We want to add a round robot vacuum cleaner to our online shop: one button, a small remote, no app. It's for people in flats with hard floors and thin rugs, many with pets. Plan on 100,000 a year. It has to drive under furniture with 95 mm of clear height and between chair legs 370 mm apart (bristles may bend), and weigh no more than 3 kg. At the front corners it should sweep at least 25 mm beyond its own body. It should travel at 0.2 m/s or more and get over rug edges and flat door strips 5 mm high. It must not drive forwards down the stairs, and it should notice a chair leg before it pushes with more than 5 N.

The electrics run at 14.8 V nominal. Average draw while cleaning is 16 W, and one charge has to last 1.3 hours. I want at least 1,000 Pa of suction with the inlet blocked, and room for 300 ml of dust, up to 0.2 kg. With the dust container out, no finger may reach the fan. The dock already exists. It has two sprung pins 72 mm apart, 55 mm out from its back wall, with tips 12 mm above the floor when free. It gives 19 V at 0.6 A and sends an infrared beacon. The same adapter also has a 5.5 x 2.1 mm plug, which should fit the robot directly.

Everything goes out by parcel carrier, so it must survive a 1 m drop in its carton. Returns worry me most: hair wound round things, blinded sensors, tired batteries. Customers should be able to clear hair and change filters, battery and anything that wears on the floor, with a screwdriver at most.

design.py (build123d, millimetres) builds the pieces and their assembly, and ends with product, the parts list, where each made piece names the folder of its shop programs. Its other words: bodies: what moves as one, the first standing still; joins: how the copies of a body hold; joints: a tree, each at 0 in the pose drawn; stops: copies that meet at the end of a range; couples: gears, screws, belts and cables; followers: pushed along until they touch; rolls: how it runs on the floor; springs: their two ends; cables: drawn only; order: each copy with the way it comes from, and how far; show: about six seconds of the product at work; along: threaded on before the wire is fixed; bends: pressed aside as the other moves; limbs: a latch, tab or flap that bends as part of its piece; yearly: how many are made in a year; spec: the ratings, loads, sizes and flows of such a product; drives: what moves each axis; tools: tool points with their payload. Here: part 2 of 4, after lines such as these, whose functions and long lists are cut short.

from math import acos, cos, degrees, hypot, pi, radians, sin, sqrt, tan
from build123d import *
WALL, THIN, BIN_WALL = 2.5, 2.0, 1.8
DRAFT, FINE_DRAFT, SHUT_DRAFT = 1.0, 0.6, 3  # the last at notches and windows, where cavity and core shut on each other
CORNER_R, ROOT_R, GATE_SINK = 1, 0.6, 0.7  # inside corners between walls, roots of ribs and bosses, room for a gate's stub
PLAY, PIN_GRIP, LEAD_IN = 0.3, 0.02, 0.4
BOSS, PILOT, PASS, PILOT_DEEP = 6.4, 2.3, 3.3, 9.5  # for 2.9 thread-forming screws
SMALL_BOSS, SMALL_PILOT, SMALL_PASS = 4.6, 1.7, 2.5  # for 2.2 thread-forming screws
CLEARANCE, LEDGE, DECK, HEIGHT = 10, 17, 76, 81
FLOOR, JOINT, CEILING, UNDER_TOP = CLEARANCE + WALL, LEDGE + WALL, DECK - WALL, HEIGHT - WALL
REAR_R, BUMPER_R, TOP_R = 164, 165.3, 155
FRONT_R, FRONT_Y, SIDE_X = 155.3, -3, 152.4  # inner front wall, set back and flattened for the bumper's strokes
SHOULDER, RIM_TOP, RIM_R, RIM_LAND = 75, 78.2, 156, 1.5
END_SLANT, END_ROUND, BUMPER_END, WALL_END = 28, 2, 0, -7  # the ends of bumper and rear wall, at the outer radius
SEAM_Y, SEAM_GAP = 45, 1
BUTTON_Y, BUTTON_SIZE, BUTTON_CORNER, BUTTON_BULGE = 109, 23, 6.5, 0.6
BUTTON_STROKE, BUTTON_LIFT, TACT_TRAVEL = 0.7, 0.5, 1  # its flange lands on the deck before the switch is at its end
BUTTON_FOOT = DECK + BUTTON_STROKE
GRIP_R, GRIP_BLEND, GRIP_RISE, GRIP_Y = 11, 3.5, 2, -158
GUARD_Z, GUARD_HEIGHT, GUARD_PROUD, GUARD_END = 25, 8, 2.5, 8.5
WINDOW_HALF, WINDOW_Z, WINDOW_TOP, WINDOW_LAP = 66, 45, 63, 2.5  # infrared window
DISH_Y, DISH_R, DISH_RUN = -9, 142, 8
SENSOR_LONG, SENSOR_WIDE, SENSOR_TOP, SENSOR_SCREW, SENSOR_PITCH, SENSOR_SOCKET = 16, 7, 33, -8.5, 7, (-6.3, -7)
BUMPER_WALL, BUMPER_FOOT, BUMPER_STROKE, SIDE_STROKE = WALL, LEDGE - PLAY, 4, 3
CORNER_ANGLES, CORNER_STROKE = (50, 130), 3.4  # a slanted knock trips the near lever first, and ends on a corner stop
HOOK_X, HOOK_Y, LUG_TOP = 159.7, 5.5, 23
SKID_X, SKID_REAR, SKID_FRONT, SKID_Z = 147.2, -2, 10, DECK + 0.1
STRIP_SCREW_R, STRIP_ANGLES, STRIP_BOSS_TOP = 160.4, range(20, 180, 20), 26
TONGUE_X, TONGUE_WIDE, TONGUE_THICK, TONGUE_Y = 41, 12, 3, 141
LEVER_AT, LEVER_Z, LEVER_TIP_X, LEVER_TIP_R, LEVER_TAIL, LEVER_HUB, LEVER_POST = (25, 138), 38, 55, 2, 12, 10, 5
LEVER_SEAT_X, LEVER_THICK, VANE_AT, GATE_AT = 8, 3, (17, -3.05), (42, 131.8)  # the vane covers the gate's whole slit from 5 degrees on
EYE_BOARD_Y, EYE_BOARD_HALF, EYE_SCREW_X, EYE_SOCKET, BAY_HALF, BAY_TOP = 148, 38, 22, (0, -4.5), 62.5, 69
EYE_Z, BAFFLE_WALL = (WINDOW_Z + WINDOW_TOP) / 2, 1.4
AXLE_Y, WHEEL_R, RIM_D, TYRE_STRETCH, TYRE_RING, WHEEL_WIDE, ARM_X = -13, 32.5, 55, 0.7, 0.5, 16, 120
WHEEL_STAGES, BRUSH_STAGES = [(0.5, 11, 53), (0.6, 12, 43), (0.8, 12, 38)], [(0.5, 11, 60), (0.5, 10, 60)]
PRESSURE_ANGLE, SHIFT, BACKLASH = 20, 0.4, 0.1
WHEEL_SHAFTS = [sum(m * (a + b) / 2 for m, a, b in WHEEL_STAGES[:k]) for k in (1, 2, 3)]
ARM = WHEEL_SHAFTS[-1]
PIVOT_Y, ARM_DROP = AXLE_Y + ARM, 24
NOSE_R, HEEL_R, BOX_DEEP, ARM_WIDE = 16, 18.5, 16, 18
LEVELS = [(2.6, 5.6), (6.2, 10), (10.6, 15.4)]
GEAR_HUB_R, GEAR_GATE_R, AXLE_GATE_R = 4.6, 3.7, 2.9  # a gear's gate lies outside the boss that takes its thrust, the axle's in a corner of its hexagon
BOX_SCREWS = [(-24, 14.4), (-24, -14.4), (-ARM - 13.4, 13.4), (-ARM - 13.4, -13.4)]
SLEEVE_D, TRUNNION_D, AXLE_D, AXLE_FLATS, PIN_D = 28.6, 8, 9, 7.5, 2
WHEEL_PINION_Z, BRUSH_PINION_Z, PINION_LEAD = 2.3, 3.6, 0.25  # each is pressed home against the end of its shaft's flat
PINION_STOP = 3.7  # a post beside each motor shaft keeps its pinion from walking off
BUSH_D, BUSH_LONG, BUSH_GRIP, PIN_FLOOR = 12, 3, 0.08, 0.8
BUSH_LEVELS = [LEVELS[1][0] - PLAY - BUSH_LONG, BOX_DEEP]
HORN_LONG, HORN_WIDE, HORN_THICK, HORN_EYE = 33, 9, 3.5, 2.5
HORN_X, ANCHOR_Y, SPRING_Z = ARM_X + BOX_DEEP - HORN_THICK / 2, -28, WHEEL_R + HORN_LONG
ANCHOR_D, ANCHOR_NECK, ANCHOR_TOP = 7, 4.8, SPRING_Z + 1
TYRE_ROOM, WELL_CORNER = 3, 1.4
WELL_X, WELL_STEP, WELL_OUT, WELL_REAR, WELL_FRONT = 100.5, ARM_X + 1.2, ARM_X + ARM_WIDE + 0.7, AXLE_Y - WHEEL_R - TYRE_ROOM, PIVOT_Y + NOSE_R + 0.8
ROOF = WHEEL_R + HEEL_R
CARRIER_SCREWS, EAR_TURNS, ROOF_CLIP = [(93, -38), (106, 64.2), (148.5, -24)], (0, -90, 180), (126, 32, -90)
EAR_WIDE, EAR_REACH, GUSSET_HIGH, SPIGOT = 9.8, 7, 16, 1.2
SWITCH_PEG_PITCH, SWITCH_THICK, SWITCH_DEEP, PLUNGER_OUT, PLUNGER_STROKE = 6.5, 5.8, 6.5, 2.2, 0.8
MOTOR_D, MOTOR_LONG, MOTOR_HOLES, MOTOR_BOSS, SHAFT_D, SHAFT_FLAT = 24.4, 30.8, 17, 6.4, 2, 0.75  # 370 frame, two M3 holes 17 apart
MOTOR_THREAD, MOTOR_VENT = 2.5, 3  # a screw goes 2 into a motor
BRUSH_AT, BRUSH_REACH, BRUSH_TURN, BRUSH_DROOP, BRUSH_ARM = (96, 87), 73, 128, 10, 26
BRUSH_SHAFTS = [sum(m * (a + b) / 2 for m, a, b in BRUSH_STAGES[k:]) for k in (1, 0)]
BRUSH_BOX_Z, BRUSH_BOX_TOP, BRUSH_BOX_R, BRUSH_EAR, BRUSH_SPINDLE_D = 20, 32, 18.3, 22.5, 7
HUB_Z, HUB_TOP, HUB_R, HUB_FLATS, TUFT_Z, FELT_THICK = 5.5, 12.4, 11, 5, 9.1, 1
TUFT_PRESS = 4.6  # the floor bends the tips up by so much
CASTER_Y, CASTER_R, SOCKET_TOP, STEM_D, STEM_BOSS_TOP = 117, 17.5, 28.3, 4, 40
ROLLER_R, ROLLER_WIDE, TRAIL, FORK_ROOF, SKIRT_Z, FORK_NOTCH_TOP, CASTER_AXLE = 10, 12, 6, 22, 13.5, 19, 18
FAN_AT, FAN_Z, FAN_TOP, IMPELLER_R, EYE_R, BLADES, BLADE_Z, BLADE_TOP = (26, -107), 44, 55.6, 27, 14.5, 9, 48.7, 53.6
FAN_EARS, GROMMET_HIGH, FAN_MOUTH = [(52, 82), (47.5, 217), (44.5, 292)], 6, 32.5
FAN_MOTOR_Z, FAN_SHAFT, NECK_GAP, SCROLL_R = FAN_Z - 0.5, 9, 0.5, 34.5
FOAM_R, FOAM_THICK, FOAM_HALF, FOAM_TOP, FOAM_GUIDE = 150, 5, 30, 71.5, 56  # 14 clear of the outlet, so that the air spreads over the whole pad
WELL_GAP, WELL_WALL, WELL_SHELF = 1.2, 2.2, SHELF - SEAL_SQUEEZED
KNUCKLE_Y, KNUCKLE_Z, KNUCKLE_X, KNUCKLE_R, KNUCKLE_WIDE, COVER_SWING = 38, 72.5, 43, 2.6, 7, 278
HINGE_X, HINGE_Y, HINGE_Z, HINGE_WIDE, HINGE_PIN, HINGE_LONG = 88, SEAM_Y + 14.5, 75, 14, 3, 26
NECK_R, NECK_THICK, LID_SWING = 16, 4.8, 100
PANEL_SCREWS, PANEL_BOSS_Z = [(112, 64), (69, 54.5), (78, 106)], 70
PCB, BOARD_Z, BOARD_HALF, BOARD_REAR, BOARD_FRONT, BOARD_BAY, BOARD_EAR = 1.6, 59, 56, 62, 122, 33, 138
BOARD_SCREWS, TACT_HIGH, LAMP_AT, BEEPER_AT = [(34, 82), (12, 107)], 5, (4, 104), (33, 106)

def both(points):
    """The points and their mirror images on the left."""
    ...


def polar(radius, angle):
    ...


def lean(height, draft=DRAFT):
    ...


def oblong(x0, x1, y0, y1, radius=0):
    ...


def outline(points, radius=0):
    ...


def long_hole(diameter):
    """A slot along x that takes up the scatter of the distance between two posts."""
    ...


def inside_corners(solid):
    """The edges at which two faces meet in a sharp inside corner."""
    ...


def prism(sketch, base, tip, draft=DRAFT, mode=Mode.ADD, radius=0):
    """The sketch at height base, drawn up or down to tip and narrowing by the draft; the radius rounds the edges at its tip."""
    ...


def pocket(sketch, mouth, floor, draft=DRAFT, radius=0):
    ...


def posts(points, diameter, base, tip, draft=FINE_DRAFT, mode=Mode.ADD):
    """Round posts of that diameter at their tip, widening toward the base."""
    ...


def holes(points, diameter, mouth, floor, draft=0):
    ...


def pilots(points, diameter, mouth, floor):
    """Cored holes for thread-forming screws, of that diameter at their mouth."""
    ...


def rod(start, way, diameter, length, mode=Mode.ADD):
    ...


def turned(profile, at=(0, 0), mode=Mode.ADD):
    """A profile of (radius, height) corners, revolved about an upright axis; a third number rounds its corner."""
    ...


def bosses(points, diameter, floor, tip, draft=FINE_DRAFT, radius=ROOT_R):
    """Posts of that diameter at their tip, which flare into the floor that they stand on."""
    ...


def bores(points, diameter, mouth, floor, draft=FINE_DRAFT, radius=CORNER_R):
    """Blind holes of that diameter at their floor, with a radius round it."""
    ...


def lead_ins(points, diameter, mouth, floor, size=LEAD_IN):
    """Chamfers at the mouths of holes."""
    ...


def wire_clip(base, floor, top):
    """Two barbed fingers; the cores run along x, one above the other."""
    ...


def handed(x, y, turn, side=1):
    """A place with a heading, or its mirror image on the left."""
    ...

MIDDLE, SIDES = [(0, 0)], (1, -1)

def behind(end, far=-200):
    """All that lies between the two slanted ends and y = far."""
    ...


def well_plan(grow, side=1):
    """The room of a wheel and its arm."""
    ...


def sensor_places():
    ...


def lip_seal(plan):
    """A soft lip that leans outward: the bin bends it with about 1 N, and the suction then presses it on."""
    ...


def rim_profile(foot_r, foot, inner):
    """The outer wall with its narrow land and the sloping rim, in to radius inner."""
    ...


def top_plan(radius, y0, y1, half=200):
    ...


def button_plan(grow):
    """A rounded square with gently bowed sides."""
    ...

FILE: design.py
def make_front_panel():
    with BuildPart() as part:
        prism(top_plan(TOP_R, SEAM_Y + SEAM_GAP / 2, 200), UNDER_TOP, HEIGHT, 0)
        pocket(button_plan(0.25).moved(Pos(0, BUTTON_Y)), UNDER_TOP, HEIGHT, 0)
        chamfer(part.edges().group_by(Axis.Z)[-1], 0.5)
        # Ribs that stand on the deck, and those that shut the hinge pins in
        with BuildSketch() as ribs:
            add(top_plan(TOP_R - 6, SEAM_Y + 6, 200))
            add(top_plan(TOP_R - 7.4, SEAM_Y + 7.4, 200), mode=Mode.SUBTRACT)
            with Locations(*both([(HINGE_X, HINGE_Y)])):
                Rectangle(HINGE_WIDE + 3, 30, mode=Mode.SUBTRACT)
            with Locations(*both([(TONGUE_X, 96)])):
                Rectangle(1.6, 80)
        prism(ribs.sketch, UNDER_TOP, DECK, 0)
        with Locations(*both([(HINGE_X + x, HINGE_Y) for x in (2.5 - HINGE_LONG / 2, HINGE_LONG / 2 - 2.5)])):
            prism(oblong(-0.8, 0.8, -12, 20), UNDER_TOP, HINGE_Z + HINGE_PIN / 2 + 0.1, 0)
        # Stops of the open lid, braced toward the screws on both sides
        with Locations(*both([(HINGE_X, HINGE_Y)])):
            prism(oblong(-HINGE_LONG, HINGE_LONG, -12, -10.6), UNDER_TOP, DECK, 0)
            pocket(oblong(-HINGE_WIDE / 2 - 1.5, HINGE_WIDE / 2 + 1.5, -13, -10), DECK, HINGE_Z + NECK_THICK / 2, 0)
        # Upper stops of the bumper, so that a high knock does not prise at its strip
        with BuildSketch() as stops:
            with Locations((0, TOP_R), *both([(TONGUE_X, TOP_R)])):
                Rectangle(1.6, 40)
            with Locations((0, -BUMPER_STROKE)):
                Circle(RIM_R, mode=Mode.INTERSECT)
            with Locations(*(Rot(0, 0, a) for a in CORNER_ANGLES)):
                add(oblong(TOP_R - 20, RIM_R - CORNER_STROKE, -0.8, 0.8))
        prism(stops.sketch, UNDER_TOP, DECK, 0)
        posts(both(PANEL_SCREWS), BOSS - 0.5, UNDER_TOP, PANEL_BOSS_Z, DRAFT)
        holes(both(PANEL_SCREWS), PILOT, PANEL_BOSS_Z, UNDER_TOP - 0.5)
    return part.part


def grip_scoop(grow):
    """Profile of the room for a fingertip under the hood."""
    return [(0, UNDER_TOP), (GRIP_R - 1.6 + grow, UNDER_TOP), (GRIP_R - 3.4 + grow, HEIGHT - 0.3 + grow), (GRIP_R - 7, HEIGHT + 0.4 + grow), (0, HEIGHT + 0.6 + grow)]


def make_lid():
    with BuildPart() as part:
        prism(top_plan(TOP_R, -200, SEAM_Y - SEAM_GAP / 2), UNDER_TOP, HEIGHT, 0)
        chamfer(part.edges().group_by(Axis.Z)[-1], 0.5)
        # Finger hood at the rear edge
        with BuildPart():
            with BuildSketch(Plane.YZ.shift_origin((0, GRIP_Y, HEIGHT))):
                with BuildLine():
                    crown = TangentArc((0, GRIP_RISE), (GRIP_R - 2.5, GRIP_RISE - 0.3), tangent=(1, 0))
                    shoulder = TangentArc(crown @ 1, (GRIP_R, 0.5), tangent=crown % 1)
                    blend = RadiusArc(shoulder @ 1, (GRIP_R + GRIP_BLEND, -0.05), -15)
                    Polyline(blend @ 1, (GRIP_R + GRIP_BLEND, -0.6), (0, -0.6), crown @ 0)
                make_face()
            revolve(axis=Axis((0, GRIP_Y, 0), (0, 0, 1)))
            posts(MIDDLE, 2 * TOP_R - 0.1, UNDER_TOP, HEIGHT + 5, 0, Mode.INTERSECT)
        turned(grip_scoop(0), (0, GRIP_Y), Mode.SUBTRACT)
        # Ribs: the outer ones stand on the deck inside the bumper's skids, those in the middle clear the bin
        flat = SKID_X - SIDE_STROKE - 0.6
        with BuildSketch() as ribs:
            add(top_plan(TOP_R - 4, -200, SEAM_Y - 12, flat))
            add(top_plan(TOP_R - 5.4, -200, SEAM_Y - 13.4, flat - 1.4), mode=Mode.SUBTRACT)
            with Locations((0, GRIP_Y)):
                Circle(GRIP_R + 2, mode=Mode.SUBTRACT)
            with Locations(*both([(100, -40)])):
                Rectangle(1.4, 130)
        prism(ribs.sketch, UNDER_TOP, DECK, 0)
        with Locations(*both([(35, -15), (35, -100)])):
            prism(oblong(-0.7, 0.7, -24, 24), UNDER_TOP, DECK + PLAY, 0)
        # Swan necks, which lift the lid clear of the seam
        with BuildSketch(Plane.XY, mode=Mode.PRIVATE) as neck:
            Circle(NECK_R + NECK_THICK)
            Circle(NECK_R, mode=Mode.SUBTRACT)
            Polygon((-30, UNDER_TOP - HINGE_Z + 0.5), (-30, -30), polar(30, 180 + LID_SWING), (0, 0), (0, UNDER_TOP - HINGE_Z + 0.5), align=None, mode=Mode.INTERSECT)
            with Locations(Rot(0, 0, 180 + LID_SWING)):
                Rectangle(NECK_R + 3, NECK_THICK, align=(Align.MIN, Align.CENTER))
            Circle(HINGE_PIN)
        for side in SIDES:
            with Locations(Plane((side * HINGE_X, HINGE_Y, HINGE_Z), x_dir=(0, 1, 0), z_dir=(1, 0, 0))):
                prism(neck.sketch, -side * HINGE_WIDE / 2, side * HINGE_WIDE / 2, FINE_DRAFT)
                holes(MIDDLE, HINGE_PIN - 0.03, -HINGE_WIDE, HINGE_WIDE)
    return part.part


def make_button():
    with BuildPart() as part:
        prism(button_plan(0), UNDER_TOP - BUTTON_LIFT, HEIGHT + 0.3)
        fillet(part.edges().group_by(Axis.Z)[-1], 1)
        prism(button_plan(1.5), BUTTON_FOOT, UNDER_TOP - BUTTON_LIFT)
        pocket(button_plan(-1.6), BUTTON_FOOT, HEIGHT - 1.7)
        posts(MIDDLE, 3, HEIGHT - 1, BOARD_Z + PCB + TACT_HIGH)
    return part.part


# ---------------------------------------------------------------- bumper

def bumper_r(z):
    return BUMPER_R - lean(z - BUMPER_FOOT)


def end_wall_r(z):
    """The inner edge of the walls that close the bumper's ends."""
    return RIM_R + 0.05 + lean(RIM_TOP - z, SHUT_DRAFT)


def bumper_band(out, inside, z0, z1):
    """Profile of a band that follows the bumper's wall, between two distances from its outer face."""
    return [(bumper_r(z0) + inside, z0), (bumper_r(z0) + out, z0), (bumper_r(z1) + out, z1), (bumper_r(z1) + inside, z1)]


def window_plan(grow):
    return oblong(-WINDOW_HALF - grow, WINDOW_HALF + grow, WINDOW_Z - grow, WINDOW_TOP + grow, 6 + grow)


def strip_screws():
    return [polar(STRIP_SCREW_R, a) for a in STRIP_ANGLES]


def bumper_plan():
    with BuildSketch() as plan:
        Circle(BUMPER_R)
        add(behind(BUMPER_END, 200), mode=Mode.INTERSECT)
        fillet(plan.vertices().filter_by(lambda v: abs(v.X) > REAR_R and v.Y < 10), END_ROUND)
    return plan.sketch


END_INSIDE = BUMPER_END + BUMPER_WALL / cos(radians(END_SLANT))


def make_bumper():
    inner = bumper_r(CEILING) - BUMPER_WALL
    with BuildPart() as part:
        prism(bumper_plan(), BUMPER_FOOT, RIM_TOP)
        turned([(RIM_R, BUMPER_FOOT), (BUMPER_R + 1, BUMPER_FOOT), (bumper_r(SHOULDER) + 1, SHOULDER - 1), *rim_profile(BUMPER_R, BUMPER_FOOT, RIM_R)[2:]], mode=Mode.INTERSECT)
        with BuildPart(mode=Mode.SUBTRACT) as room:
            turned([(0, BUMPER_FOOT), (BUMPER_R - BUMPER_WALL, BUMPER_FOOT), (inner, CEILING, 2), (RIM_R + 1.5, SKID_Z, 2), (0, SKID_Z)])
            prism(behind(END_INSIDE, 200), BUMPER_FOOT, HEIGHT, DRAFT, Mode.INTERSECT)
            fillet(room.edges().filter_by(lambda e: abs(e.center().X) > RIM_R and BUMPER_FOOT + 1 < e.center().Z < CEILING - 5), CORNER_R)
        turned([(0, BUMPER_FOOT), (end_wall_r(BUMPER_FOOT), BUMPER_FOOT), (end_wall_r(RIM_TOP), RIM_TOP), (0, RIM_TOP)], mode=Mode.SUBTRACT)
        # Skids that ride on the deck, under the lid, so that a high knock cannot cock it; notches that pass over the chassis' hooks
        for side in SIDES:
            prism(oblong(side * SKID_X, side * (RIM_R + 0.5), SKID_REAR, SKID_FRONT), SKID_Z, RIM_TOP - 0.1, 0)
            pocket(oblong(side * SIDE_X, side * (HOOK_X + 0.5), -10, HOOK_Y), BUMPER_FOOT, JOINT + PLAY, 0)
        # Bosses for the strip's screws
        posts(strip_screws(), 5.4, STRIP_BOSS_TOP, BUMPER_FOOT, DRAFT)
        with Locations(*(Rot(0, 0, a) for a in STRIP_ANGLES)):
            prism(oblong(STRIP_SCREW_R, BUMPER_R - 1, -2.2, 2.2), STRIP_BOSS_TOP, BUMPER_FOOT)
        pilots(strip_screws(), 2.1, BUMPER_FOOT, STRIP_BOSS_TOP - 1.6)
        # Tongues that ride on the chassis
        with BuildSketch() as tongues:
            for x in (TONGUE_X, -TONGUE_X):
                add(oblong(x - TONGUE_WIDE / 2, x + TONGUE_WIDE / 2, TONGUE_Y, 170))
            Circle(BUMPER_R - 1, mode=Mode.INTERSECT)
        prism(tongues.sketch, JOINT + 0.1, JOINT + 0.1 + TONGUE_THICK, 0)
        with Locations(Plane.XZ):
            pocket(window_plan(0.3), -135, -170, FINE_DRAFT)
    return part.part


def make_strip():
    """Screwed under the bumper, it reaches under the chassis' ledge, and its lugs stand behind the hooks."""
    lug_in, lug_out, lug_front = SIDE_X + SIDE_STROKE, BUMPER_R - BUMPER_WALL - 0.6, HOOK_Y - 0.04
    with BuildPart() as part:
        with BuildSketch() as plan:
            add(bumper_plan())
            with Locations((0, DISH_Y)):
                Circle(DISH_R + DISH_RUN + BUMPER_STROKE, mode=Mode.SUBTRACT)
            with Locations(*sensor_places()):
                RectangleRounded(SENSOR_LONG + 6, SENSOR_WIDE + 7, 3, mode=Mode.SUBTRACT)
        prism(plan.sketch, BUMPER_FOOT, BUMPER_FOOT - WALL, 0)
        for side in SIDES:
            prism(oblong(side * lug_in, side * lug_out, lug_front - 3, lug_front), BUMPER_FOOT, LUG_TOP, FINE_DRAFT)
        holes(strip_screws(), 2.9, BUMPER_FOOT, BUMPER_FOOT - WALL)
    return part.part


def make_guard():
    """Rubber strip that spares the furniture."""
    r, z0, z1 = bumper_r(GUARD_Z), GUARD_Z, GUARD_Z + GUARD_HEIGHT
    with BuildPart() as part:
        with BuildSketch(Plane.XZ.rotated((0, 0, GUARD_END))) as section:
            Polygon((r, z0), (r + GUARD_PROUD, z0 + 0.3), (r + GUARD_PROUD - 0.1, z1 - 0.3), (bumper_r(z1), z1), align=None)
            fillet(section.vertices().sort_by(Axis.X)[-2:], 1.2)
        revolve(axis=Axis.Z, revolution_arc=180 - 2 * GUARD_END)
    return part.part


def make_window():
    """Infrared window, flush in the bumper; it carries the board of the wall sensors."""
    screws = both([(EYE_SCREW_X, EYE_Z)])
    with BuildPart() as part:
        turned(bumper_band(0, -BUMPER_WALL - 0.2, WINDOW_Z - 5, WINDOW_TOP + 5))
        with Locations(Plane.XZ):
            prism(window_plan(0.15), -135, -170, FINE_DRAFT, Mode.INTERSECT)
        with BuildPart():
            turned(bumper_band(-BUMPER_WALL, -BUMPER_WALL - 1.2, WINDOW_Z - 5, WINDOW_TOP + 5))
            with Locations(Plane.XZ):
                prism(window_plan(WINDOW_LAP), -135, -170, 0, Mode.INTERSECT)
        with BuildPart(mode=Mode.SUBTRACT):
            turned(bumper_band(-1.8, -10, WINDOW_Z - 5, WINDOW_TOP + 5))
            with Locations(Plane.XZ):
                prism(window_plan(-1.5), -135, -170, FINE_DRAFT, Mode.INTERSECT)
        with Locations(Plane.XZ):
            posts(screws, SMALL_BOSS, -162, -EYE_BOARD_Y - PCB)
            pilots(screws, SMALL_PILOT + 0.2, -EYE_BOARD_Y - PCB, -161)
    return part.part


def make_baffle():
    """On the window's posts: a fin between the wall sensors' lamps and their phototransistors, and a divider between the two dock receivers.
    Its right eye locates it, and the left one is a slot."""
    (right, left), back, half = both([(EYE_SCREW_X, EYE_Z)]), -EYE_BOARD_Y - PCB, BAFFLE_WALL / 2
    with BuildPart() as part:
        with Locations(Plane.XZ):
            prism(oblong(2 - EYE_BOARD_HALF, EYE_BOARD_HALF - 2, EYE_Z - half, EYE_Z + half), back, -BUMPER_R, FINE_DRAFT)
            prism(oblong(-half, half, EYE_Z, WINDOW_TOP - 2), back, -BUMPER_R, FINE_DRAFT)
            posts([right], SMALL_BOSS + 2.8, back, -BUMPER_R)
            holes([right], SMALL_BOSS + 0.1, -BUMPER_R, back, FINE_DRAFT)
            with Locations(left):
                prism(long_hole(SMALL_BOSS + 2.8), -BUMPER_R, back, -FINE_DRAFT)
                pocket(long_hole(SMALL_BOSS + 0.1), back, -BUMPER_R, -FINE_DRAFT)
        turned(bumper_band(-1.85, -30, WINDOW_Z, WINDOW_TOP), mode=Mode.INTERSECT)
    return part.part


def lever_tip():
    reach = bumper_r(LEVER_Z + LEVER_THICK) - BUMPER_WALL - LEVER_TIP_R - 0.01
    return LEVER_TIP_X - LEVER_AT[0], sqrt(reach**2 - LEVER_TIP_X**2) - LEVER_AT[1]


def make_right_lever():
    """Bell crank: the bumper presses its finger, its vane enters a light gate, and a spring bears on its tail."""
    tip, half = lever_tip(), LEVER_THICK / 2
    with BuildPart() as part:
        with BuildSketch() as plan:
            for a, b in (((0, 0), (tip[0], -5)), ((tip[0], -5), tip), ((0, 0), (0, -LEVER_TAIL - 2))):
                SlotCenterPoint(((a[0] + b[0]) / 2, (a[1] + b[1]) / 2), b, LEVER_THICK)
            with Locations(tip):
                Circle(LEVER_TIP_R)
        prism(plan.sketch, 0, LEVER_THICK, 0)
        prism(plan.sketch, 0, -LEVER_THICK, 0)
        posts(MIDDLE, 8.8, 0, LEVER_HUB / 2)
        posts(MIDDLE, 8.8, 0, -LEVER_HUB / 2)
        holes(MIDDLE, LEVER_POST + 0.05, -LEVER_HUB / 2, LEVER_HUB / 2, FINE_DRAFT)
        with Locations(VANE_AT):
            prism(oblong(-0.9, 0.9, -2, 2), 0, BOARD_Z - 4 - LEVER_Z, FINE_DRAFT)
        rod((0, -LEVER_TAIL, 0), (-1, 0, 0), 3.4, half + 3)
    return part.part


def make_left_lever():
    with BuildPart() as part:
        add(make_right_lever())
        mirror(about=Plane.YZ, mode=Mode.REPLACE)
    return part.part


# ---------------------------------------------------------------- gears

def teeth(module, count, shift, turn):
    """Involute spur gear with a tooth at the angle turn."""
    pitch, alpha = module * count / 2, radians(PRESSURE_ANGLE)
    base, tip, root = pitch * cos(alpha), pitch + module * (1 + shift), pitch - module * (1.25 - shift)
    half = (module * (pi / 2 + 2 * shift * tan(alpha)) - BACKLASH / 2) / (2 * pitch) + tan(alpha) - alpha
    low = max(root, base)
    flank = [(r, degrees(half - tan(a := acos(base / r)) + a)) for r in (low, (3 * low + 2 * tip) / 5, tip)]
    edges = []
    for k in range(count):
        middle = turn + 360 * k / count
        up, down = [polar(r, middle - a) for r, a in flank], [polar(r, middle + a) for r, a in flank[::-1]]
        edges += [Edge.make_three_point_arc(*up), Edge.make_line(up[-1], down[0]), Edge.make_three_point_arc(*down)]
        after = middle + 360 / count - flank[0][1]
        gap = [down[-1], *([polar(root, middle + flank[0][1]), polar(root, after)] if root < base - 0.05 else []), polar(low, after)]
        edges += [Edge.make_line(a, b) for a, b in zip(gap, gap[1:])]
    return Face(Wire(edges))


def pinion_teeth(stage):
    return teeth(stage[0], stage[1], SHIFT, 180)


def wheel_teeth(stage):
    return teeth(stage[0], stage[2], -SHIFT, 180 / stage[2])


def dish(stage, hub_r, face, floor):
    """The ring that is cored out between a wheel's hub and its rim."""
    rim_r = stage[0] * (stage[2] / 2 - 1.25 - SHIFT) - 1.6
    turned([(hub_r, face), (rim_r, face), (rim_r - 0.2, floor), (hub_r + 0.2, floor)], mode=Mode.SUBTRACT)


def hexagon(flats):
    return outline([polar(flats / sqrt(3), a) for a in range(30, 390, 60)])


def flatted(diameter, flat):
    with BuildSketch() as section:
        Circle(diameter / 2)
        add(oblong(-diameter, diameter, -diameter, flat), mode=Mode.INTERSECT)
    return section.sketch


def make_motor_pinion():
    with BuildPart() as part:
        prism(pinion_teeth(WHEEL_STAGES[0]), 0, 4, 0)
        pocket(flatted(SHAFT_D - 0.06, SHAFT_FLAT - 0.03), 0, 4, 0)
        lead_ins(MIDDLE, SHAFT_D - 0.06, 0, 4, PINION_LEAD)
    return part.part


def make_first_gear():
    (low, high), pinion_top = LEVELS[0], LEVELS[1][1] + 0.4
    with BuildPart() as part:
        prism(wheel_teeth(WHEEL_STAGES[0]), low, high, 0)
        dish(WHEEL_STAGES[0], GEAR_HUB_R, low, low + 1.2)
        prism(pinion_teeth(WHEEL_STAGES[1]), high, pinion_top, 0)
        holes(MIDDLE, PIN_D + 0.08, low, pinion_top)
    return part.part


def make_second_gear():
    (low, high), pinion_top = LEVELS[1], BOX_DEEP - PLAY
    with BuildPart() as part:
        prism(wheel_teeth(WHEEL_STAGES[1]), low, high, 0)
        dish(WHEEL_STAGES[1], GEAR_HUB_R, low, low + 1.8)
        prism(pinion_teeth(WHEEL_STAGES[2]), high, pinion_top, 0)
        holes(MIDDLE, PIN_D + 0.08, low, pinion_top)
    return part.part


def make_axle_gear():
    """Last wheel of the train, in one piece with the axle."""
    low, high = LEVELS[2]
    with BuildPart() as part:
        prism(wheel_teeth(WHEEL_STAGES[2]), low, high, 0)
        dish(WHEEL_STAGES[2], 5.6, low, low + 1.4)
        dish(WHEEL_STAGES[2], 5.6, high, high - 1.4)
        posts(MIDDLE, 10.8, low, LEVELS[1][0] - 0.1)
        posts(MIDDLE, AXLE_D - 0.22, LEVELS[1][0], -0.6)
        prism(hexagon(AXLE_FLATS), -0.6, -WHEEL_WIDE / 2, FINE_DRAFT)
        posts(MIDDLE, 10.8, high, BOX_DEEP - 0.2, 0)
        posts(MIDDLE, AXLE_D - 0.15, high, BOX_DEEP + BUSH_LONG)
        chamfer(part.edges().group_by(Axis.Z)[-1], LEAD_IN)
        chamfer(part.edges().group_by(Axis.Z)[0], LEAD_IN)
        holes(MIDDLE, 4.8, BOX_DEEP + BUSH_LONG, 1, FINE_DRAFT)
        pilots(MIDDLE, PILOT, -WHEEL_WIDE / 2, 1)
    return part.part


# ---------------------------------------------------------------- wheel modules (origin on the pivot, z outward, the wheel toward -x)

def arm_plan(grow):
    nose, heel = NOSE_R + grow, HEEL_R + grow
    turn = degrees(acos((heel - nose) / ARM))
    at_nose, at_heel = [polar(nose, a) for a in (-turn, 0, turn)], [(x - ARM, y) for x, y in (polar(heel, a) for a in (turn, 180, -turn))]
    return Face(Wire([Edge.make_three_point_arc(*at_nose), Edge.make_line(at_nose[-1], at_heel[0]), Edge.make_three_point_arc(*at_heel), Edge.make_line(at_heel[-1], at_nose[0])]))


def motor_screws():
    return [(0, y * MOTOR_HOLES / 2) for y in (1, -1)]


def motor_vents():
    return both([(MOTOR_HOLES / 2, 0)])


def make_right_gearbox():
    """Gear case and swing arm: a sleeve round the motor is its inner pivot, and the spring pulls at its horn."""
    first, second, axle = [[(-x, 0)] for x in WHEEL_SHAFTS]
    collar = WELL_X - ARM_X + PLAY
    with BuildPart() as part:
        prism(arm_plan(0), BOX_DEEP, 0, FINE_DRAFT)
        with BuildSketch() as horn:
            with Locations((0, (HORN_LONG + NOSE_R) / 2)):
                SlotCenterToCenter(HORN_LONG - NOSE_R, HORN_WIDE, rotation=90)
        prism(horn.sketch, BOX_DEEP, BOX_DEEP - HORN_THICK, FINE_DRAFT)
        posts(BOX_SCREWS[2:], SMALL_BOSS + 0.2, BOX_DEEP, 0)
        pocket(arm_plan(-BIN_WALL), BOX_DEEP, THIN, FINE_DRAFT, CORNER_R)
        posts(BOX_SCREWS[:2], SMALL_BOSS - 0.2, THIN / 2, BOX_DEEP)
        bosses(MIDDLE, SLEEVE_D + 1.6, 0, collar, DRAFT, 0.3)
        posts(MIDDLE, SLEEVE_D - 0.1, collar, collar - 3, DRAFT)
        posts(first, 4.8, THIN / 2, LEVELS[0][0] - 0.15)
        bosses(second, 4.8, THIN, LEVELS[1][0] - 0.15)
        bosses(axle, BUSH_D + 3.6, THIN, BUSH_LEVELS[0] + BUSH_LONG)
        holes(MIDDLE, MOTOR_D + 0.15, collar - 3, 0, FINE_DRAFT)
        holes(MIDDLE, MOTOR_BOSS + 0.1, 0, THIN)
        holes(motor_screws(), 3.2, 0, THIN)
        holes(first + second, PIN_D - PIN_GRIP, BOX_DEEP, PIN_FLOOR)
        holes(axle, BUSH_D - BUSH_GRIP, BOX_DEEP, BUSH_LEVELS[0])
        holes(axle, AXLE_D + 0.6, BUSH_LEVELS[0], 0, 2 * DRAFT)
        lead_ins(axle, BUSH_D - BUSH_GRIP, BUSH_LEVELS[0] + BUSH_LONG, 0)
        lead_ins(first, PIN_D - PIN_GRIP, LEVELS[0][0] - 0.15, 0)
        lead_ins(second, PIN_D - PIN_GRIP, LEVELS[1][0] - 0.15, 0)
        pilots(BOX_SCREWS, SMALL_PILOT, BOX_DEEP, BOX_DEEP - 6.5)
        holes([(0, HORN_LONG)], HORN_EYE, BOX_DEEP, 0)
    return part.part

def make_gearbox_cover():
    first, second, axle = [[(-x, 0)] for x in WHEEL_SHAFTS]
    with BuildPart() as part:
        prism(arm_plan(0), BOX_DEEP, ARM_WIDE, 0)
        posts(BOX_SCREWS[2:], SMALL_BOSS + 0.6, BOX_DEEP, ARM_WIDE, 0)
        with BuildSketch() as lap:
            add(arm_plan(-BIN_WALL - 0.1))
            add(arm_plan(-BIN_WALL - 1.3), mode=Mode.SUBTRACT)
            add(oblong(-40, NOSE_R, -HEEL_R, HEEL_R), mode=Mode.INTERSECT)
            with Locations(*BOX_SCREWS):
                Rectangle(SMALL_BOSS + 1, 10, mode=Mode.SUBTRACT)
        prism(lap.sketch, BOX_DEEP, BOX_DEEP - 1.5, 0)
        posts([(PINION_STOP, 0)], 3, BOX_DEEP, LEVELS[1][0] + 0.6)
        posts(first, 4.8, BOX_DEEP, LEVELS[1][1] + 0.6)
        posts(MIDDLE, 11, ARM_WIDE, ARM_WIDE + 0.4, 0)
        posts(MIDDLE, TRUNNION_D, ARM_WIDE, ARM_WIDE + 3.2, 0)
        holes(MIDDLE, 4, BOX_DEEP, ARM_WIDE + 1.4, DRAFT)
        posts(first + second, SMALL_BOSS, ARM_WIDE, ARM_WIDE + THIN, 0)
        posts(axle, BUSH_D + 3.6, ARM_WIDE, ARM_WIDE + THIN, 0)
        holes(first + second, PIN_D + 0.05, 0, ARM_WIDE + PIN_FLOOR + 0.1)
        holes(axle, BUSH_D - BUSH_GRIP, BOX_DEEP, BOX_DEEP + BUSH_LONG)
        holes(axle, AXLE_D + 0.6, BOX_DEEP, ARM_WIDE + THIN)
        lead_ins(axle, BUSH_D - BUSH_GRIP, BOX_DEEP, ARM_WIDE)
        lead_ins(first, PIN_D + 0.05, LEVELS[1][1] + 0.6, ARM_WIDE)
        lead_ins(second, PIN_D + 0.05, BOX_DEEP, ARM_WIDE)
        holes(BOX_SCREWS, SMALL_PASS, ARM_WIDE, BOX_DEEP)
    return part.part


def make_left_gearbox():
    with BuildPart() as part:
        add(make_right_gearbox())
        mirror(about=Plane.YZ, mode=Mode.REPLACE)
    return part.part


def tyre_keys(grow):
    return Sketch([oblong(RIM_D / 2 - 1, RIM_D / 2 + 1.2 + grow, -1.2 - grow, 1.2 + grow).rotate(Axis.Z, a) for a in range(0, 360, 60)])


def make_wheel():
    """Origin in the middle of the web; the hub's socket opens toward +z."""
    half = WHEEL_WIDE / 2
    with BuildPart() as part:
        turned([(RIM_D / 2 - 0.1, -half), (RIM_D / 2, -1.5), (RIM_D / 2 + TYRE_RING, 0), (RIM_D / 2, 1.5), (RIM_D / 2 - 0.1, half), (RIM_D / 2 - 1.9, half), (RIM_D / 2 - 2.1, 1), (0, 1), (0, -1), (RIM_D / 2 - 2.1, -1), (RIM_D / 2 - 1.9, -half)])
        posts(MIDDLE, 12, 0, half + 0.4)
        posts(MIDDLE, 12, 0, 1 - half)
        for way in (1, -1):
            with PolarLocations(0, 6):
                prism(oblong(5, RIM_D / 2 - 1, -0.7, 0.7), 0, way * (half - 2), FINE_DRAFT)
        fillet(inside_corners(part.part).filter_by(lambda e: abs(e.center().Z) < half - 3), ROOT_R)
        for way in (1, -1):
            prism(tyre_keys(0), 0, way * half, FINE_DRAFT)
        bores(MIDDLE, 8, -half, -1, DRAFT, ROOT_R)
        pocket(hexagon(AXLE_FLATS + 0.1), half + 0.4, 1, FINE_DRAFT)
        holes(MIDDLE, PASS, -1, 1)
        holes([polar(AXLE_GATE_R, a) for a in range(30, 390, 60)], 1.8, 1, 1 - GATE_SINK)  # room for the stub of the axle's gate, whichever way it goes in
    return part.part


def make_tyre():
    half, blocks, bore_r = WHEEL_WIDE / 2, 30, RIM_D / 2 - TYRE_STRETCH
    with BuildPart() as part:
        turned([(bore_r, -half), (WHEEL_R - 1, -half), (WHEEL_R, 1 - half), (WHEEL_R, half - 1), (WHEEL_R - 1, half), (bore_r, half), (bore_r, 1.5), (bore_r + TYRE_RING, 0), (bore_r, -1.5)])
        pocket(tyre_keys(0), -half, half, 0)
        for way, turn in ((1, 180 / blocks), (-1, 0)):
            with PolarLocations(0, blocks, turn):
                pocket(oblong(WHEEL_R - 1.5, WHEEL_R + 1, -1.1, 1.1), way * half, way * 0.8, 0)
    return part.part


def horn_back(z):
    """Where the horn's rear face crosses height z when the wheel hangs fully out."""
    return PIVOT_Y - lean(z - WHEEL_R, ARM_DROP) - HORN_WIDE / 2 / cos(radians(ARM_DROP))


def drop_switch_y():
    return horn_back(ROOF + THIN + SWITCH_THICK / 2 + 1) + PLUNGER_STROKE - PLUNGER_OUT


def carrier_ear():
    """An ear between two gussets. Origin on its screw, the wall toward +x."""
    half, seat, top = EAR_WIDE / 2, WHEEL_R + SPIGOT + WALL, WHEEL_R + GUSSET_HIGH
    with BuildPart() as ear:
        with BuildSketch() as plan:
            Circle(half)
            add(oblong(0, EAR_REACH, -half, half))
        prism(plan.sketch, WHEEL_R, top, FINE_DRAFT)
        pocket(oblong(-EAR_WIDE, EAR_WIDE, 1.5 - half, half - 1.5), top, seat, FINE_DRAFT)
        with BuildSketch(Plane.XZ):
            Polygon((-half, seat), (-2, seat), (EAR_REACH - 1, top), (-half, top), align=None)
        extrude(amount=half, both=True, mode=Mode.SUBTRACT)
    return ear.part


def make_right_carrier():
    """Hood over wheel and arm: upper halves of the pivot bearings, both stops, the spring's anchor and the drop switch's pegs."""
    top, hood_r, anchor = ROOF + THIN, WHEEL_R + TYRE_ROOM - 0.2, [(HORN_X, ANCHOR_Y)]
    ear, clip = carrier_ear(), wire_clip(ROOF + 1, top + 1, top + 6.5)
    with BuildPart() as part:
        prism(oblong(WELL_X - 10, WELL_OUT + 10, WELL_REAR - 10, WELL_FRONT + 10), WHEEL_R, top, 0)
        with BuildPart():
            prism(oblong(WELL_X - 4, WELL_STEP + THIN, WELL_REAR - 4, AXLE_Y + hood_r + 4), WHEEL_R, CEILING, FINE_DRAFT)
            rod((WELL_X - 5, AXLE_Y, WHEEL_R), (1, 0, 0), 2 * (hood_r + THIN), 30, Mode.INTERSECT)
        fillet(inside_corners(part.part), CORNER_R)
        prism(well_plan(THIN), WHEEL_R, CEILING, FINE_DRAFT, Mode.INTERSECT)
        with Locations(*(handed(*at, turn) for at, turn in zip(CARRIER_SCREWS, EAR_TURNS))):
            add(ear)
        with Locations(handed(*ROOF_CLIP)):
            add(clip)
        pocket(well_plan(0), WHEEL_R, ROOF, FINE_DRAFT, CORNER_R)
        with BuildPart(mode=Mode.SUBTRACT) as hood:
            prism(oblong(WELL_X, WELL_STEP, WELL_REAR, AXLE_Y + hood_r + 2), WHEEL_R, CEILING, FINE_DRAFT)
            rod((WELL_X - 5, AXLE_Y, WHEEL_R), (1, 0, 0), 2 * hood_r, 30, Mode.INTERSECT)
            fillet(hood.edges().filter_by(GeomType.ELLIPSE), WELL_CORNER)
        rod((WELL_X + 1, PIVOT_Y, WHEEL_R), (-1, 0, 0), SLEEVE_D + PLAY, 5, Mode.SUBTRACT)
        rod((WELL_OUT - 1, PIVOT_Y, WHEEL_R), (1, 0, 0), TRUNNION_D + PLAY, 5, Mode.SUBTRACT)
        pocket(oblong(HORN_X - HORN_THICK / 2 - 0.8, HORN_X + HORN_THICK / 2 + 0.8, horn_back(top), PIVOT_Y + HORN_WIDE / 2 + 1), ROOF, top, 0)
        prism(oblong(HORN_X - 1, HORN_X + 1, ANCHOR_Y, ANCHOR_Y + 20), ROOF + 1, top + 7)
        # The spring's hook lies round a neck, between the post's shoulder and a washer
        posts(anchor, ANCHOR_D - 0.3, ROOF + 1, SPRING_Z - 1)
        posts(anchor, ANCHOR_NECK, SPRING_Z - 1, ANCHOR_TOP, 0)
        posts([(HORN_X + x * SWITCH_PEG_PITCH / 2, drop_switch_y() - SWITCH_DEEP + 1.8) for x in (1, -1)], 2.06, ROOF + 1, top + SWITCH_THICK - 0.5, 0)
        pilots(anchor, PILOT, ANCHOR_TOP, top + 1)
        # The chassis' posts enter the ears: the one by the pivot lines the bearings' halves up, the rear one runs in a slot that points at it, the outer one is free
        rear, front, outer = CARRIER_SCREWS
        seat = BOSS + 0.1
        for at, diameter in ((front, seat), (outer, seat + 2 * PLAY)):
            holes([at], diameter, WHEEL_R, WHEEL_R + SPIGOT)
            lead_ins([at], diameter, WHEEL_R, ROOF)
        with Locations(Plane(rear, x_dir=Vector(front) - Vector(rear), z_dir=(0, 0, 1))):
            pocket(long_hole(seat), WHEEL_R, WHEEL_R + SPIGOT, 0)
            pocket(long_hole(seat + 2 * LEAD_IN), WHEEL_R, WHEEL_R + LEAD_IN, 45)
        holes([front], PASS, WHEEL_R, WHEEL_R + SPIGOT + WALL)
        holes([rear, outer], PASS + PLAY, WHEEL_R, WHEEL_R + SPIGOT + WALL)
    return part.part


def make_left_carrier():
    with BuildPart() as part:
        add(make_right_carrier())
        mirror(about=Plane.YZ, mode=Mode.REPLACE)
    return part.part


# Measured inside its hooks, an arm spring pulls 8 N and 1.4 N of initial tension: 5.9 N at a wheel that carries 7.4 N of the body
HORN_HOOK, ANCHOR_HOOK = PIVOT_Y - HORN_EYE / 2, ANCHOR_Y - ANCHOR_NECK / 2
ARM_SPRING = dict(wire=0.7, outer=6.5, active_coils=40, free_length=39, fitted_length=HORN_HOOK - ANCHOR_HOOK, ends="hooks")
LEVER_SPRING = dict(wire=0.5, outer=5, active_coils=9, free_length=19, fitted_length=LEVER_AT[0] - LEVER_THICK / 2 - LEVER_SEAT_X - 0.03, ends="closed")


def coil(spring):
    with BuildPart() as part:
        posts(MIDDLE, spring["outer"], 0, spring["fitted_length"], 0)
        holes(MIDDLE, spring["outer"] - 2 * spring["wire"], 0, spring["fitted_length"])
    return part.part


def make_arm_spring():
    return coil(ARM_SPRING)


def make_lever_spring():
    return coil(LEVER_SPRING)


# ---------------------------------------------------------------- side brushes (origin on the spindle, the motor toward +x)

def brush_box_plan(grow):
    with BuildSketch() as plan:
        with Locations((BRUSH_SHAFTS[1] / 2, 0)):
            SlotCenterToCenter(BRUSH_SHAFTS[1], 2 * (BRUSH_BOX_R + grow))
    return plan.sketch


def brush_box_ears():
    with BuildSketch() as plan:
        with Locations((BRUSH_SHAFTS[0], 0)):
            SlotCenterToCenter(2 * BRUSH_EAR, 8, rotation=90)
    return plan.sketch


BRUSH_BOX_SCREWS = [(BRUSH_SHAFTS[0], y) for y in (BRUSH_EAR, -BRUSH_EAR)]
BRUSH_LEVELS = [(26.7, 29.2), (22.6, 26.1)]


def make_brush_gearbox():
    floor = BRUSH_BOX_Z + THIN
    with BuildPart() as part:
        prism(brush_box_plan(0), BRUSH_BOX_TOP, BRUSH_BOX_Z, radius=CORNER_R + BIN_WALL)
        prism(brush_box_ears(), BRUSH_BOX_TOP, BRUSH_BOX_TOP - WALL, 0)
        posts(MIDDLE, 11, BRUSH_BOX_Z, HUB_TOP + FELT_THICK)
        pocket(brush_box_plan(-BIN_WALL), BRUSH_BOX_TOP, floor, radius=CORNER_R)
        holes(MIDDLE, BRUSH_SPINDLE_D + 0.1, floor, CLEARANCE, FINE_DRAFT)
        posts([(BRUSH_SHAFTS[1] + PINION_STOP, 0)], 3, floor, BRUSH_LEVELS[0][0] - 0.8, DRAFT)
        posts([(BRUSH_SHAFTS[0], 0)], SMALL_BOSS, BRUSH_BOX_Z, BRUSH_BOX_Z - THIN, 0)
        holes([(BRUSH_SHAFTS[0], 0)], PIN_D - PIN_GRIP, floor, BRUSH_BOX_Z - 1)
        lead_ins([(BRUSH_SHAFTS[0], 0)], PIN_D - PIN_GRIP, floor, BRUSH_BOX_Z, PINION_LEAD)
        holes(BRUSH_BOX_SCREWS, PASS, BRUSH_BOX_TOP, BRUSH_BOX_Z)
    return part.part


def make_brush_cover():
    top, motor_x = BRUSH_BOX_TOP + THIN, BRUSH_SHAFTS[1]
    with BuildPart() as part:
        prism(brush_box_plan(0), BRUSH_BOX_TOP, top, 0)
        prism(brush_box_ears(), BRUSH_BOX_TOP, top, 0)
        with BuildSketch() as lap:
            add(brush_box_plan(-BIN_WALL - 0.15))
            add(brush_box_plan(-BIN_WALL - 1.3), mode=Mode.SUBTRACT)
        prism(lap.sketch, BRUSH_BOX_TOP, BRUSH_BOX_TOP - 1.5, 0)
        posts([(BRUSH_SHAFTS[0], 0)], 4.8, BRUSH_BOX_TOP, BRUSH_LEVELS[0][1] + 0.2, 0)
        posts(MIDDLE, 7, top, top + GATE_SINK + 1.6, 0)
        holes(MIDDLE, 3.65, BRUSH_BOX_TOP, top)
        holes(MIDDLE, 2.3, top, top + GATE_SINK)  # room for the stub of the spindle's gate, inside the ring that takes its thrust
        holes([(BRUSH_SHAFTS[0], 0)], PIN_D + 0.05, BRUSH_BOX_Z, top - 0.95)
        lead_ins([(BRUSH_SHAFTS[0], 0)], PIN_D + 0.05, BRUSH_LEVELS[0][1] + 0.2, top)
        lead_ins(MIDDLE, 3.65, BRUSH_BOX_TOP, top)
        holes([(motor_x, 0)], MOTOR_BOSS + 0.1, top, BRUSH_BOX_TOP)
        holes([(motor_x, y) for _, y in motor_screws()], 3.2, top, BRUSH_BOX_TOP)
        holes(BRUSH_BOX_SCREWS, PASS, top, BRUSH_BOX_TOP)
    return part.part


def make_brush_gear():
    (low, high), bottom = BRUSH_LEVELS[0], BRUSH_BOX_Z + THIN + 0.15
    with BuildPart() as part:
        prism(wheel_teeth(BRUSH_STAGES[0]), low, high, 0)
        dish(BRUSH_STAGES[0], GEAR_HUB_R, high, high - 0.9)
        prism(pinion_teeth(BRUSH_STAGES[1]), bottom, low, 0)
        holes(MIDDLE, PIN_D + 0.08, bottom, high)
    return part.part


def make_brush_spindle():
    low, high = BRUSH_LEVELS[1]
    with BuildPart() as part:
        prism(wheel_teeth(BRUSH_STAGES[1]), low, high, 0)
        dish(BRUSH_STAGES[1], 2.2, high, high - 1.7)
        posts(MIDDLE, 10, low, BRUSH_BOX_Z + THIN + 0.1, 0)
        posts(MIDDLE, BRUSH_SPINDLE_D - 0.15, low, HUB_TOP)
        prism(hexagon(HUB_FLATS), HUB_TOP, HUB_TOP - 3, 0)
        posts(MIDDLE, 3.4, high - 2, BRUSH_BOX_TOP + THIN - 0.2)
        holes(MIDDLE, SMALL_PILOT, HUB_TOP - 3, high - 2.5)
    return part.part


def tuft_places():
    return [Rot(0, 0, a) * Pos(0, 0, TUFT_Z) * Rot(0, 90 + BRUSH_DROOP, 0) for a in (0, 180)]


def make_brush_hub():
    """Hub with two soft arms that give way to a sill, moulded over the tufts."""
    with BuildPart() as part:
        turned([(0, HUB_Z), (HUB_R - 3, HUB_Z), (HUB_R, TUFT_Z - 1), (HUB_R - 0.5, HUB_TOP), (0, HUB_TOP)])
        with Locations(*tuft_places()):
            posts(MIDDLE, 4.8, 6, BRUSH_ARM, 1.2)
            holes(MIDDLE, 2.6, BRUSH_ARM + 1, BRUSH_ARM - 12)
        turned([(4.6, HUB_TOP), (HUB_R - 2.3, HUB_TOP), (HUB_R - 2.5, TUFT_Z - 1), (HUB_R - 3.8, HUB_Z + 1.8), (4.8, HUB_Z + 1.8)], mode=Mode.SUBTRACT)
        pocket(hexagon(HUB_FLATS + 0.1), HUB_TOP, HUB_TOP - 3, 0)
        holes(MIDDLE, 4.8, HUB_Z, HUB_Z + 2.2)
        holes(MIDDLE, SMALL_PASS, HUB_Z, HUB_TOP)
    return part.part


def make_tuft(bend=TUFT_PRESS):
    root = BRUSH_ARM + 1
    with BuildPart() as part:
        posts(MIDDLE, 2.6, BRUSH_ARM - 12, root, 0)
        for along, lift, thick, wide in ((root, 0, 1.3, 1.3), ((root + BRUSH_REACH) / 2, 0.31 * bend, 1.12, 2.35), (BRUSH_REACH, bend, 0.95, 3.4)):
            with BuildSketch(Plane((-lift, 0, along))):
                Ellipse(thick, wide)
        loft()
    return part.part


def make_felt_washer():
    with BuildPart() as part:
        posts(MIDDLE, 14, 0, FELT_THICK, 0)
        holes(MIDDLE, BRUSH_SPINDLE_D, 0, FELT_THICK)
    return part.part


# ---------------------------------------------------------------- caster (origin on the floor under the stem)

def axle_slots():
    """Seat of the axle, the way into it from below, and the slits that free a barbed finger; in (y, z)."""
    r, root = PIN_D / 2 + 0.02, SKIRT_Z - 0.2 - ROLLER_R
    with BuildSketch() as slots:
        with Locations((-TRAIL, ROLLER_R)):
            Circle(r)
            Polygon((-r, 0), (-r - 0.05, -2.5), (-r - 0.6, -5), (1.4, -5), (r - 0.36, -0.95), (r - 0.36, 0), align=None)
            add(outline([(0.4, 0.2), (r - 0.02, 0.2), (1.4, 1), (1.4, root), (0.4, root)]))
            add(oblong(2.4, 3.5, -5, root))
    return slots.sketch


def fork_notch(grow):
    """Where the roller passes the skirt."""
    half = ROLLER_WIDE / 2 + 0.5 + grow
    return oblong(-half, half, -CASTER_R - 1, 3.8 - CASTER_R)


def make_caster_fork():
    """The roller and its axle snap out of it downward, to be freed of hair; a rib at each end keeps the axle from walking."""
    top, cheek, end = FORK_ROOF + WALL, ROLLER_WIDE / 2 + PLAY, CASTER_AXLE / 2 + 0.15
    with BuildPart() as part:
        with BuildSketch(Plane.XZ) as section:
            Polygon((0, top), (CASTER_R - 0.5, top), (CASTER_R, SKIRT_Z), (CASTER_R - 1.5, SKIRT_Z), (CASTER_R - 2.3, FORK_ROOF), (0, FORK_ROOF), align=None)
            fillet(section.vertices().group_by(Axis.Y)[-1].sort_by(Axis.X)[-1], 2.5)
        revolve(axis=Axis.Z)
        posts(MIDDLE, 8.6, top, SOCKET_TOP - 0.1)
        with BuildPart():
            for side in SIDES:
                prism(oblong(side * (cheek - 0.15), side * (cheek + 2.6), -13.6, 13.6), FORK_ROOF + 1, 5, FINE_DRAFT)
                prism(oblong(side * (cheek + 1), side * (end + 1.3), -TRAIL - 2.8, -TRAIL - 0.15), FORK_ROOF + 1, 5, FINE_DRAFT)
            with BuildSketch(Plane.YZ):
                Polygon((-15, top), (-15, 10), (-TRAIL - 3, 5.5), (-TRAIL + 4, 5.5), (15, 14), (15, top), align=None)
            extrude(amount=CASTER_R, both=True, mode=Mode.INTERSECT)
        pocket(fork_notch(0), SKIRT_Z, FORK_NOTCH_TOP, SHUT_DRAFT)
        # Room in both cheeks for the stub of the gate on the roller's hub
        pocket(oblong(-cheek - GATE_SINK, cheek + GATE_SINK, -TRAIL - 3.8, -TRAIL + 3.8), 5, SKIRT_Z + 0.5, FINE_DRAFT)
        with BuildSketch(Plane.YZ):
            add(axle_slots())
        extrude(amount=end, both=True, mode=Mode.SUBTRACT)
        holes(MIDDLE, STEM_D - 0.08, FORK_ROOF, SOCKET_TOP)
    return part.part


def make_caster_roller():
    half = ROLLER_WIDE / 2
    with BuildPart() as part:
        with BuildSketch(Plane.XZ):
            with BuildLine():
                ThreePointArc((ROLLER_R - 1.2, -half), (ROLLER_R, 0), (ROLLER_R - 1.2, half))
                Polyline((ROLLER_R - 1.2, half), (0, half), (0, -half), (ROLLER_R - 1.2, -half))
            make_face()
        revolve(axis=Axis.Z)
        for way in (1, -1):
            turned([(2.8, way * half), (ROLLER_R - 2.7, way * half), (ROLLER_R - 2.9, way), (3, way)], mode=Mode.SUBTRACT)
        holes(MIDDLE, PIN_D + 0.15, -half, half)
    return part.part


STEM_HEAD, STEM_HEAD_HIGH, STEM_GROOVE, STEM_END = 7, 1.4, 3.2, STEM_BOSS_TOP + 2.6


def make_caster_stem():
    with BuildPart() as part:
        posts(MIDDLE, STEM_HEAD, FORK_ROOF - STEM_HEAD_HIGH, FORK_ROOF, 0)
        posts(MIDDLE, STEM_D, FORK_ROOF, STEM_END, 0)
        chamfer(part.edges().group_by(Axis.Z)[-1], 0.4)
        turned([(STEM_GROOVE / 2, STEM_BOSS_TOP + 0.2), (STEM_D, STEM_BOSS_TOP + 0.2), (STEM_D, STEM_BOSS_TOP + 0.85), (STEM_GROOVE / 2, STEM_BOSS_TOP + 0.85)], mode=Mode.SUBTRACT)  # DIN 6799 3.2
    return part.part


# ---------------------------------------------------------------- fan (origin on its axis, blowing toward +x)

def volute(grow, mouth):
    """A scroll that widens clockwise from the tongue to a tangential outlet."""
    start = SCROLL_R + grow
    step, tongue = 2.8, 21 - grow
    centres = [(0, 0), (0, step), (step, step), (step, 0)]
    with BuildSketch() as plan:
        with BuildLine():
            CenterArc(centres[0], start, 40, -130)
            CenterArc(centres[1], start + step, -90, -90)
            last = CenterArc(centres[2], start + 2 * step, 180, -90)
            Line(last @ 1, polar(start, 40))
        make_face()
        add(oblong(step, mouth, tongue, start + 3 * step))
    return plan.sketch


def make_fan_housing():
    ears = [polar(r, a) for r, a in FAN_EARS]
    with BuildPart() as part:
        prism(volute(THIN + 0.1, FAN_MOUTH), FAN_Z, FAN_TOP, FINE_DRAFT)
        for r, a in FAN_EARS:
            with Locations(Rot(0, 0, a)):
                prism(oblong(r - 12, r + 5.5, -5.5, 5.5, 3), FAN_Z, FAN_Z + THIN, 0)
                pocket(oblong(r, r + 6, -2.6, 2.6), FAN_Z, FAN_Z + THIN, 0)
        posts(MIDDLE, MOTOR_D + 2, FAN_Z, FAN_MOTOR_Z, 0)
        pocket(volute(0, FAN_MOUTH + 3), FAN_TOP, FAN_Z + WALL, FINE_DRAFT, CORNER_R)
        holes(ears, 6, FAN_Z, FAN_Z + THIN)
        holes(MIDDLE, MOTOR_BOSS + 0.1, FAN_MOTOR_Z, FAN_Z + WALL)
        # Vents, through which the back of the impeller draws cooling air up the motor
        holes(motor_vents(), MOTOR_VENT, FAN_MOTOR_Z, FAN_Z + WALL)
        with Locations(*((x, y, FAN_Z + WALL) for x, y in motor_screws())):
            CounterSinkHole(1.6, 3.4, counter_sink_angle=90)
    return part.part


def make_fan_cover():
    top = FAN_TOP + THIN
    with BuildPart() as part:
        prism(volute(THIN, FAN_MOUTH), FAN_TOP, top, 0)
        with BuildSketch() as lap:
            add(volute(-0.15, FAN_MOUTH + 3))
            add(volute(-1.2, FAN_MOUTH + 3), mode=Mode.SUBTRACT)
            add(oblong(-60, 20, -60, 60), mode=Mode.INTERSECT)
        prism(lap.sketch, FAN_TOP, FAN_TOP - 1, 0)
        posts(MIDDLE, 2 * EYE_R + 15.4, top, WELL_SHELF, DRAFT)
        holes(MIDDLE, 2 * EYE_R + 11.4, FAN_TOP, WELL_SHELF - THIN, DRAFT)
        holes(MIDDLE, 2 * EYE_R, WELL_SHELF, FAN_TOP)
        # Ring round the shroud's neck, against air that would leak back to the eye
        ring = EYE_R + 1.2 + NECK_GAP
        turned([(ring + 0.05, FAN_TOP + PLAY), (ring + 1.2, FAN_TOP + PLAY), (ring + 1.3, WELL_SHELF - 1), (ring - 0.05, WELL_SHELF - 1)])
        # Grid that keeps a child's finger from the impeller while the bin is out; its slots are 4.6 wide
        with GridLocations(0, 6, 1, 4):
            prism(oblong(-EYE_R - 1, EYE_R + 1, -0.7, 0.7), WELL_SHELF - THIN, WELL_SHELF, 0)
        prism(oblong(-0.7, 0.7, -EYE_R - 1, EYE_R + 1), WELL_SHELF - THIN, WELL_SHELF, 0)
    return part.part


def make_impeller():
    """Back disc with backward-curved blades; it is pressed on until the shaft meets the end of its bore."""
    low, stop = BLADE_Z - 1.4, FAN_MOTOR_Z + FAN_SHAFT
    with BuildPart() as part:
        posts(MIDDLE, 2 * IMPELLER_R, low, BLADE_Z, 0)
        turned([(0, BLADE_Z), (4.2, BLADE_Z), (2.8, BLADE_Z + 1.2), (2.3, stop + 0.4), (1.5, stop + 1.2), (0, stop + 1.2)])
        with BuildSketch() as blade:
            SlotArc(Edge.make_three_point_arc(polar(EYE_R - 2, 0), polar(22, 34), polar(IMPELLER_R - 0.8, 46)), 1.2)
        with PolarLocations(0, BLADES):
            prism(blade.sketch, BLADE_Z, BLADE_TOP)
        holes(MIDDLE, SHAFT_D - 0.06, low, stop)
        lead_ins(MIDDLE, SHAFT_D - 0.06, low, stop)
    return part.part


def make_impeller_shroud():
    """Welded onto the blades; its rim centres it on their tips."""
    top, rim = BLADE_TOP + 1.2, IMPELLER_R - 0.15
    with BuildPart() as part:
        turned([(EYE_R + 1, BLADE_TOP), (rim, BLADE_TOP), (rim, BLADE_TOP - 0.8), (IMPELLER_R + 1, BLADE_TOP - 0.8), (IMPELLER_R + 1, top), (EYE_R + 1.8, top), (EYE_R + 1.2, top + 0.8), (EYE_R + 1.1, top + 2.6), (EYE_R, top + 2.6), (EYE_R + 0.1, top)])
    return part.part


def make_fan_seal():
    return lip_seal(lambda grow: Face(Wire.make_circle(EYE_R + grow)))


def make_exhaust_foam():
    with BuildPart() as part:
        prism(oblong(-FOAM_HALF, FOAM_HALF, JOINT, FOAM_TOP, 2), 0, FOAM_THICK, 0)
    return part.part


# ---------------------------------------------------------------- bin

def knuckle_plane(x):
    return Plane((x, KNUCKLE_Y, KNUCKLE_Z), x_dir=(0, 1, 0), z_dir=(1, 0, 0))
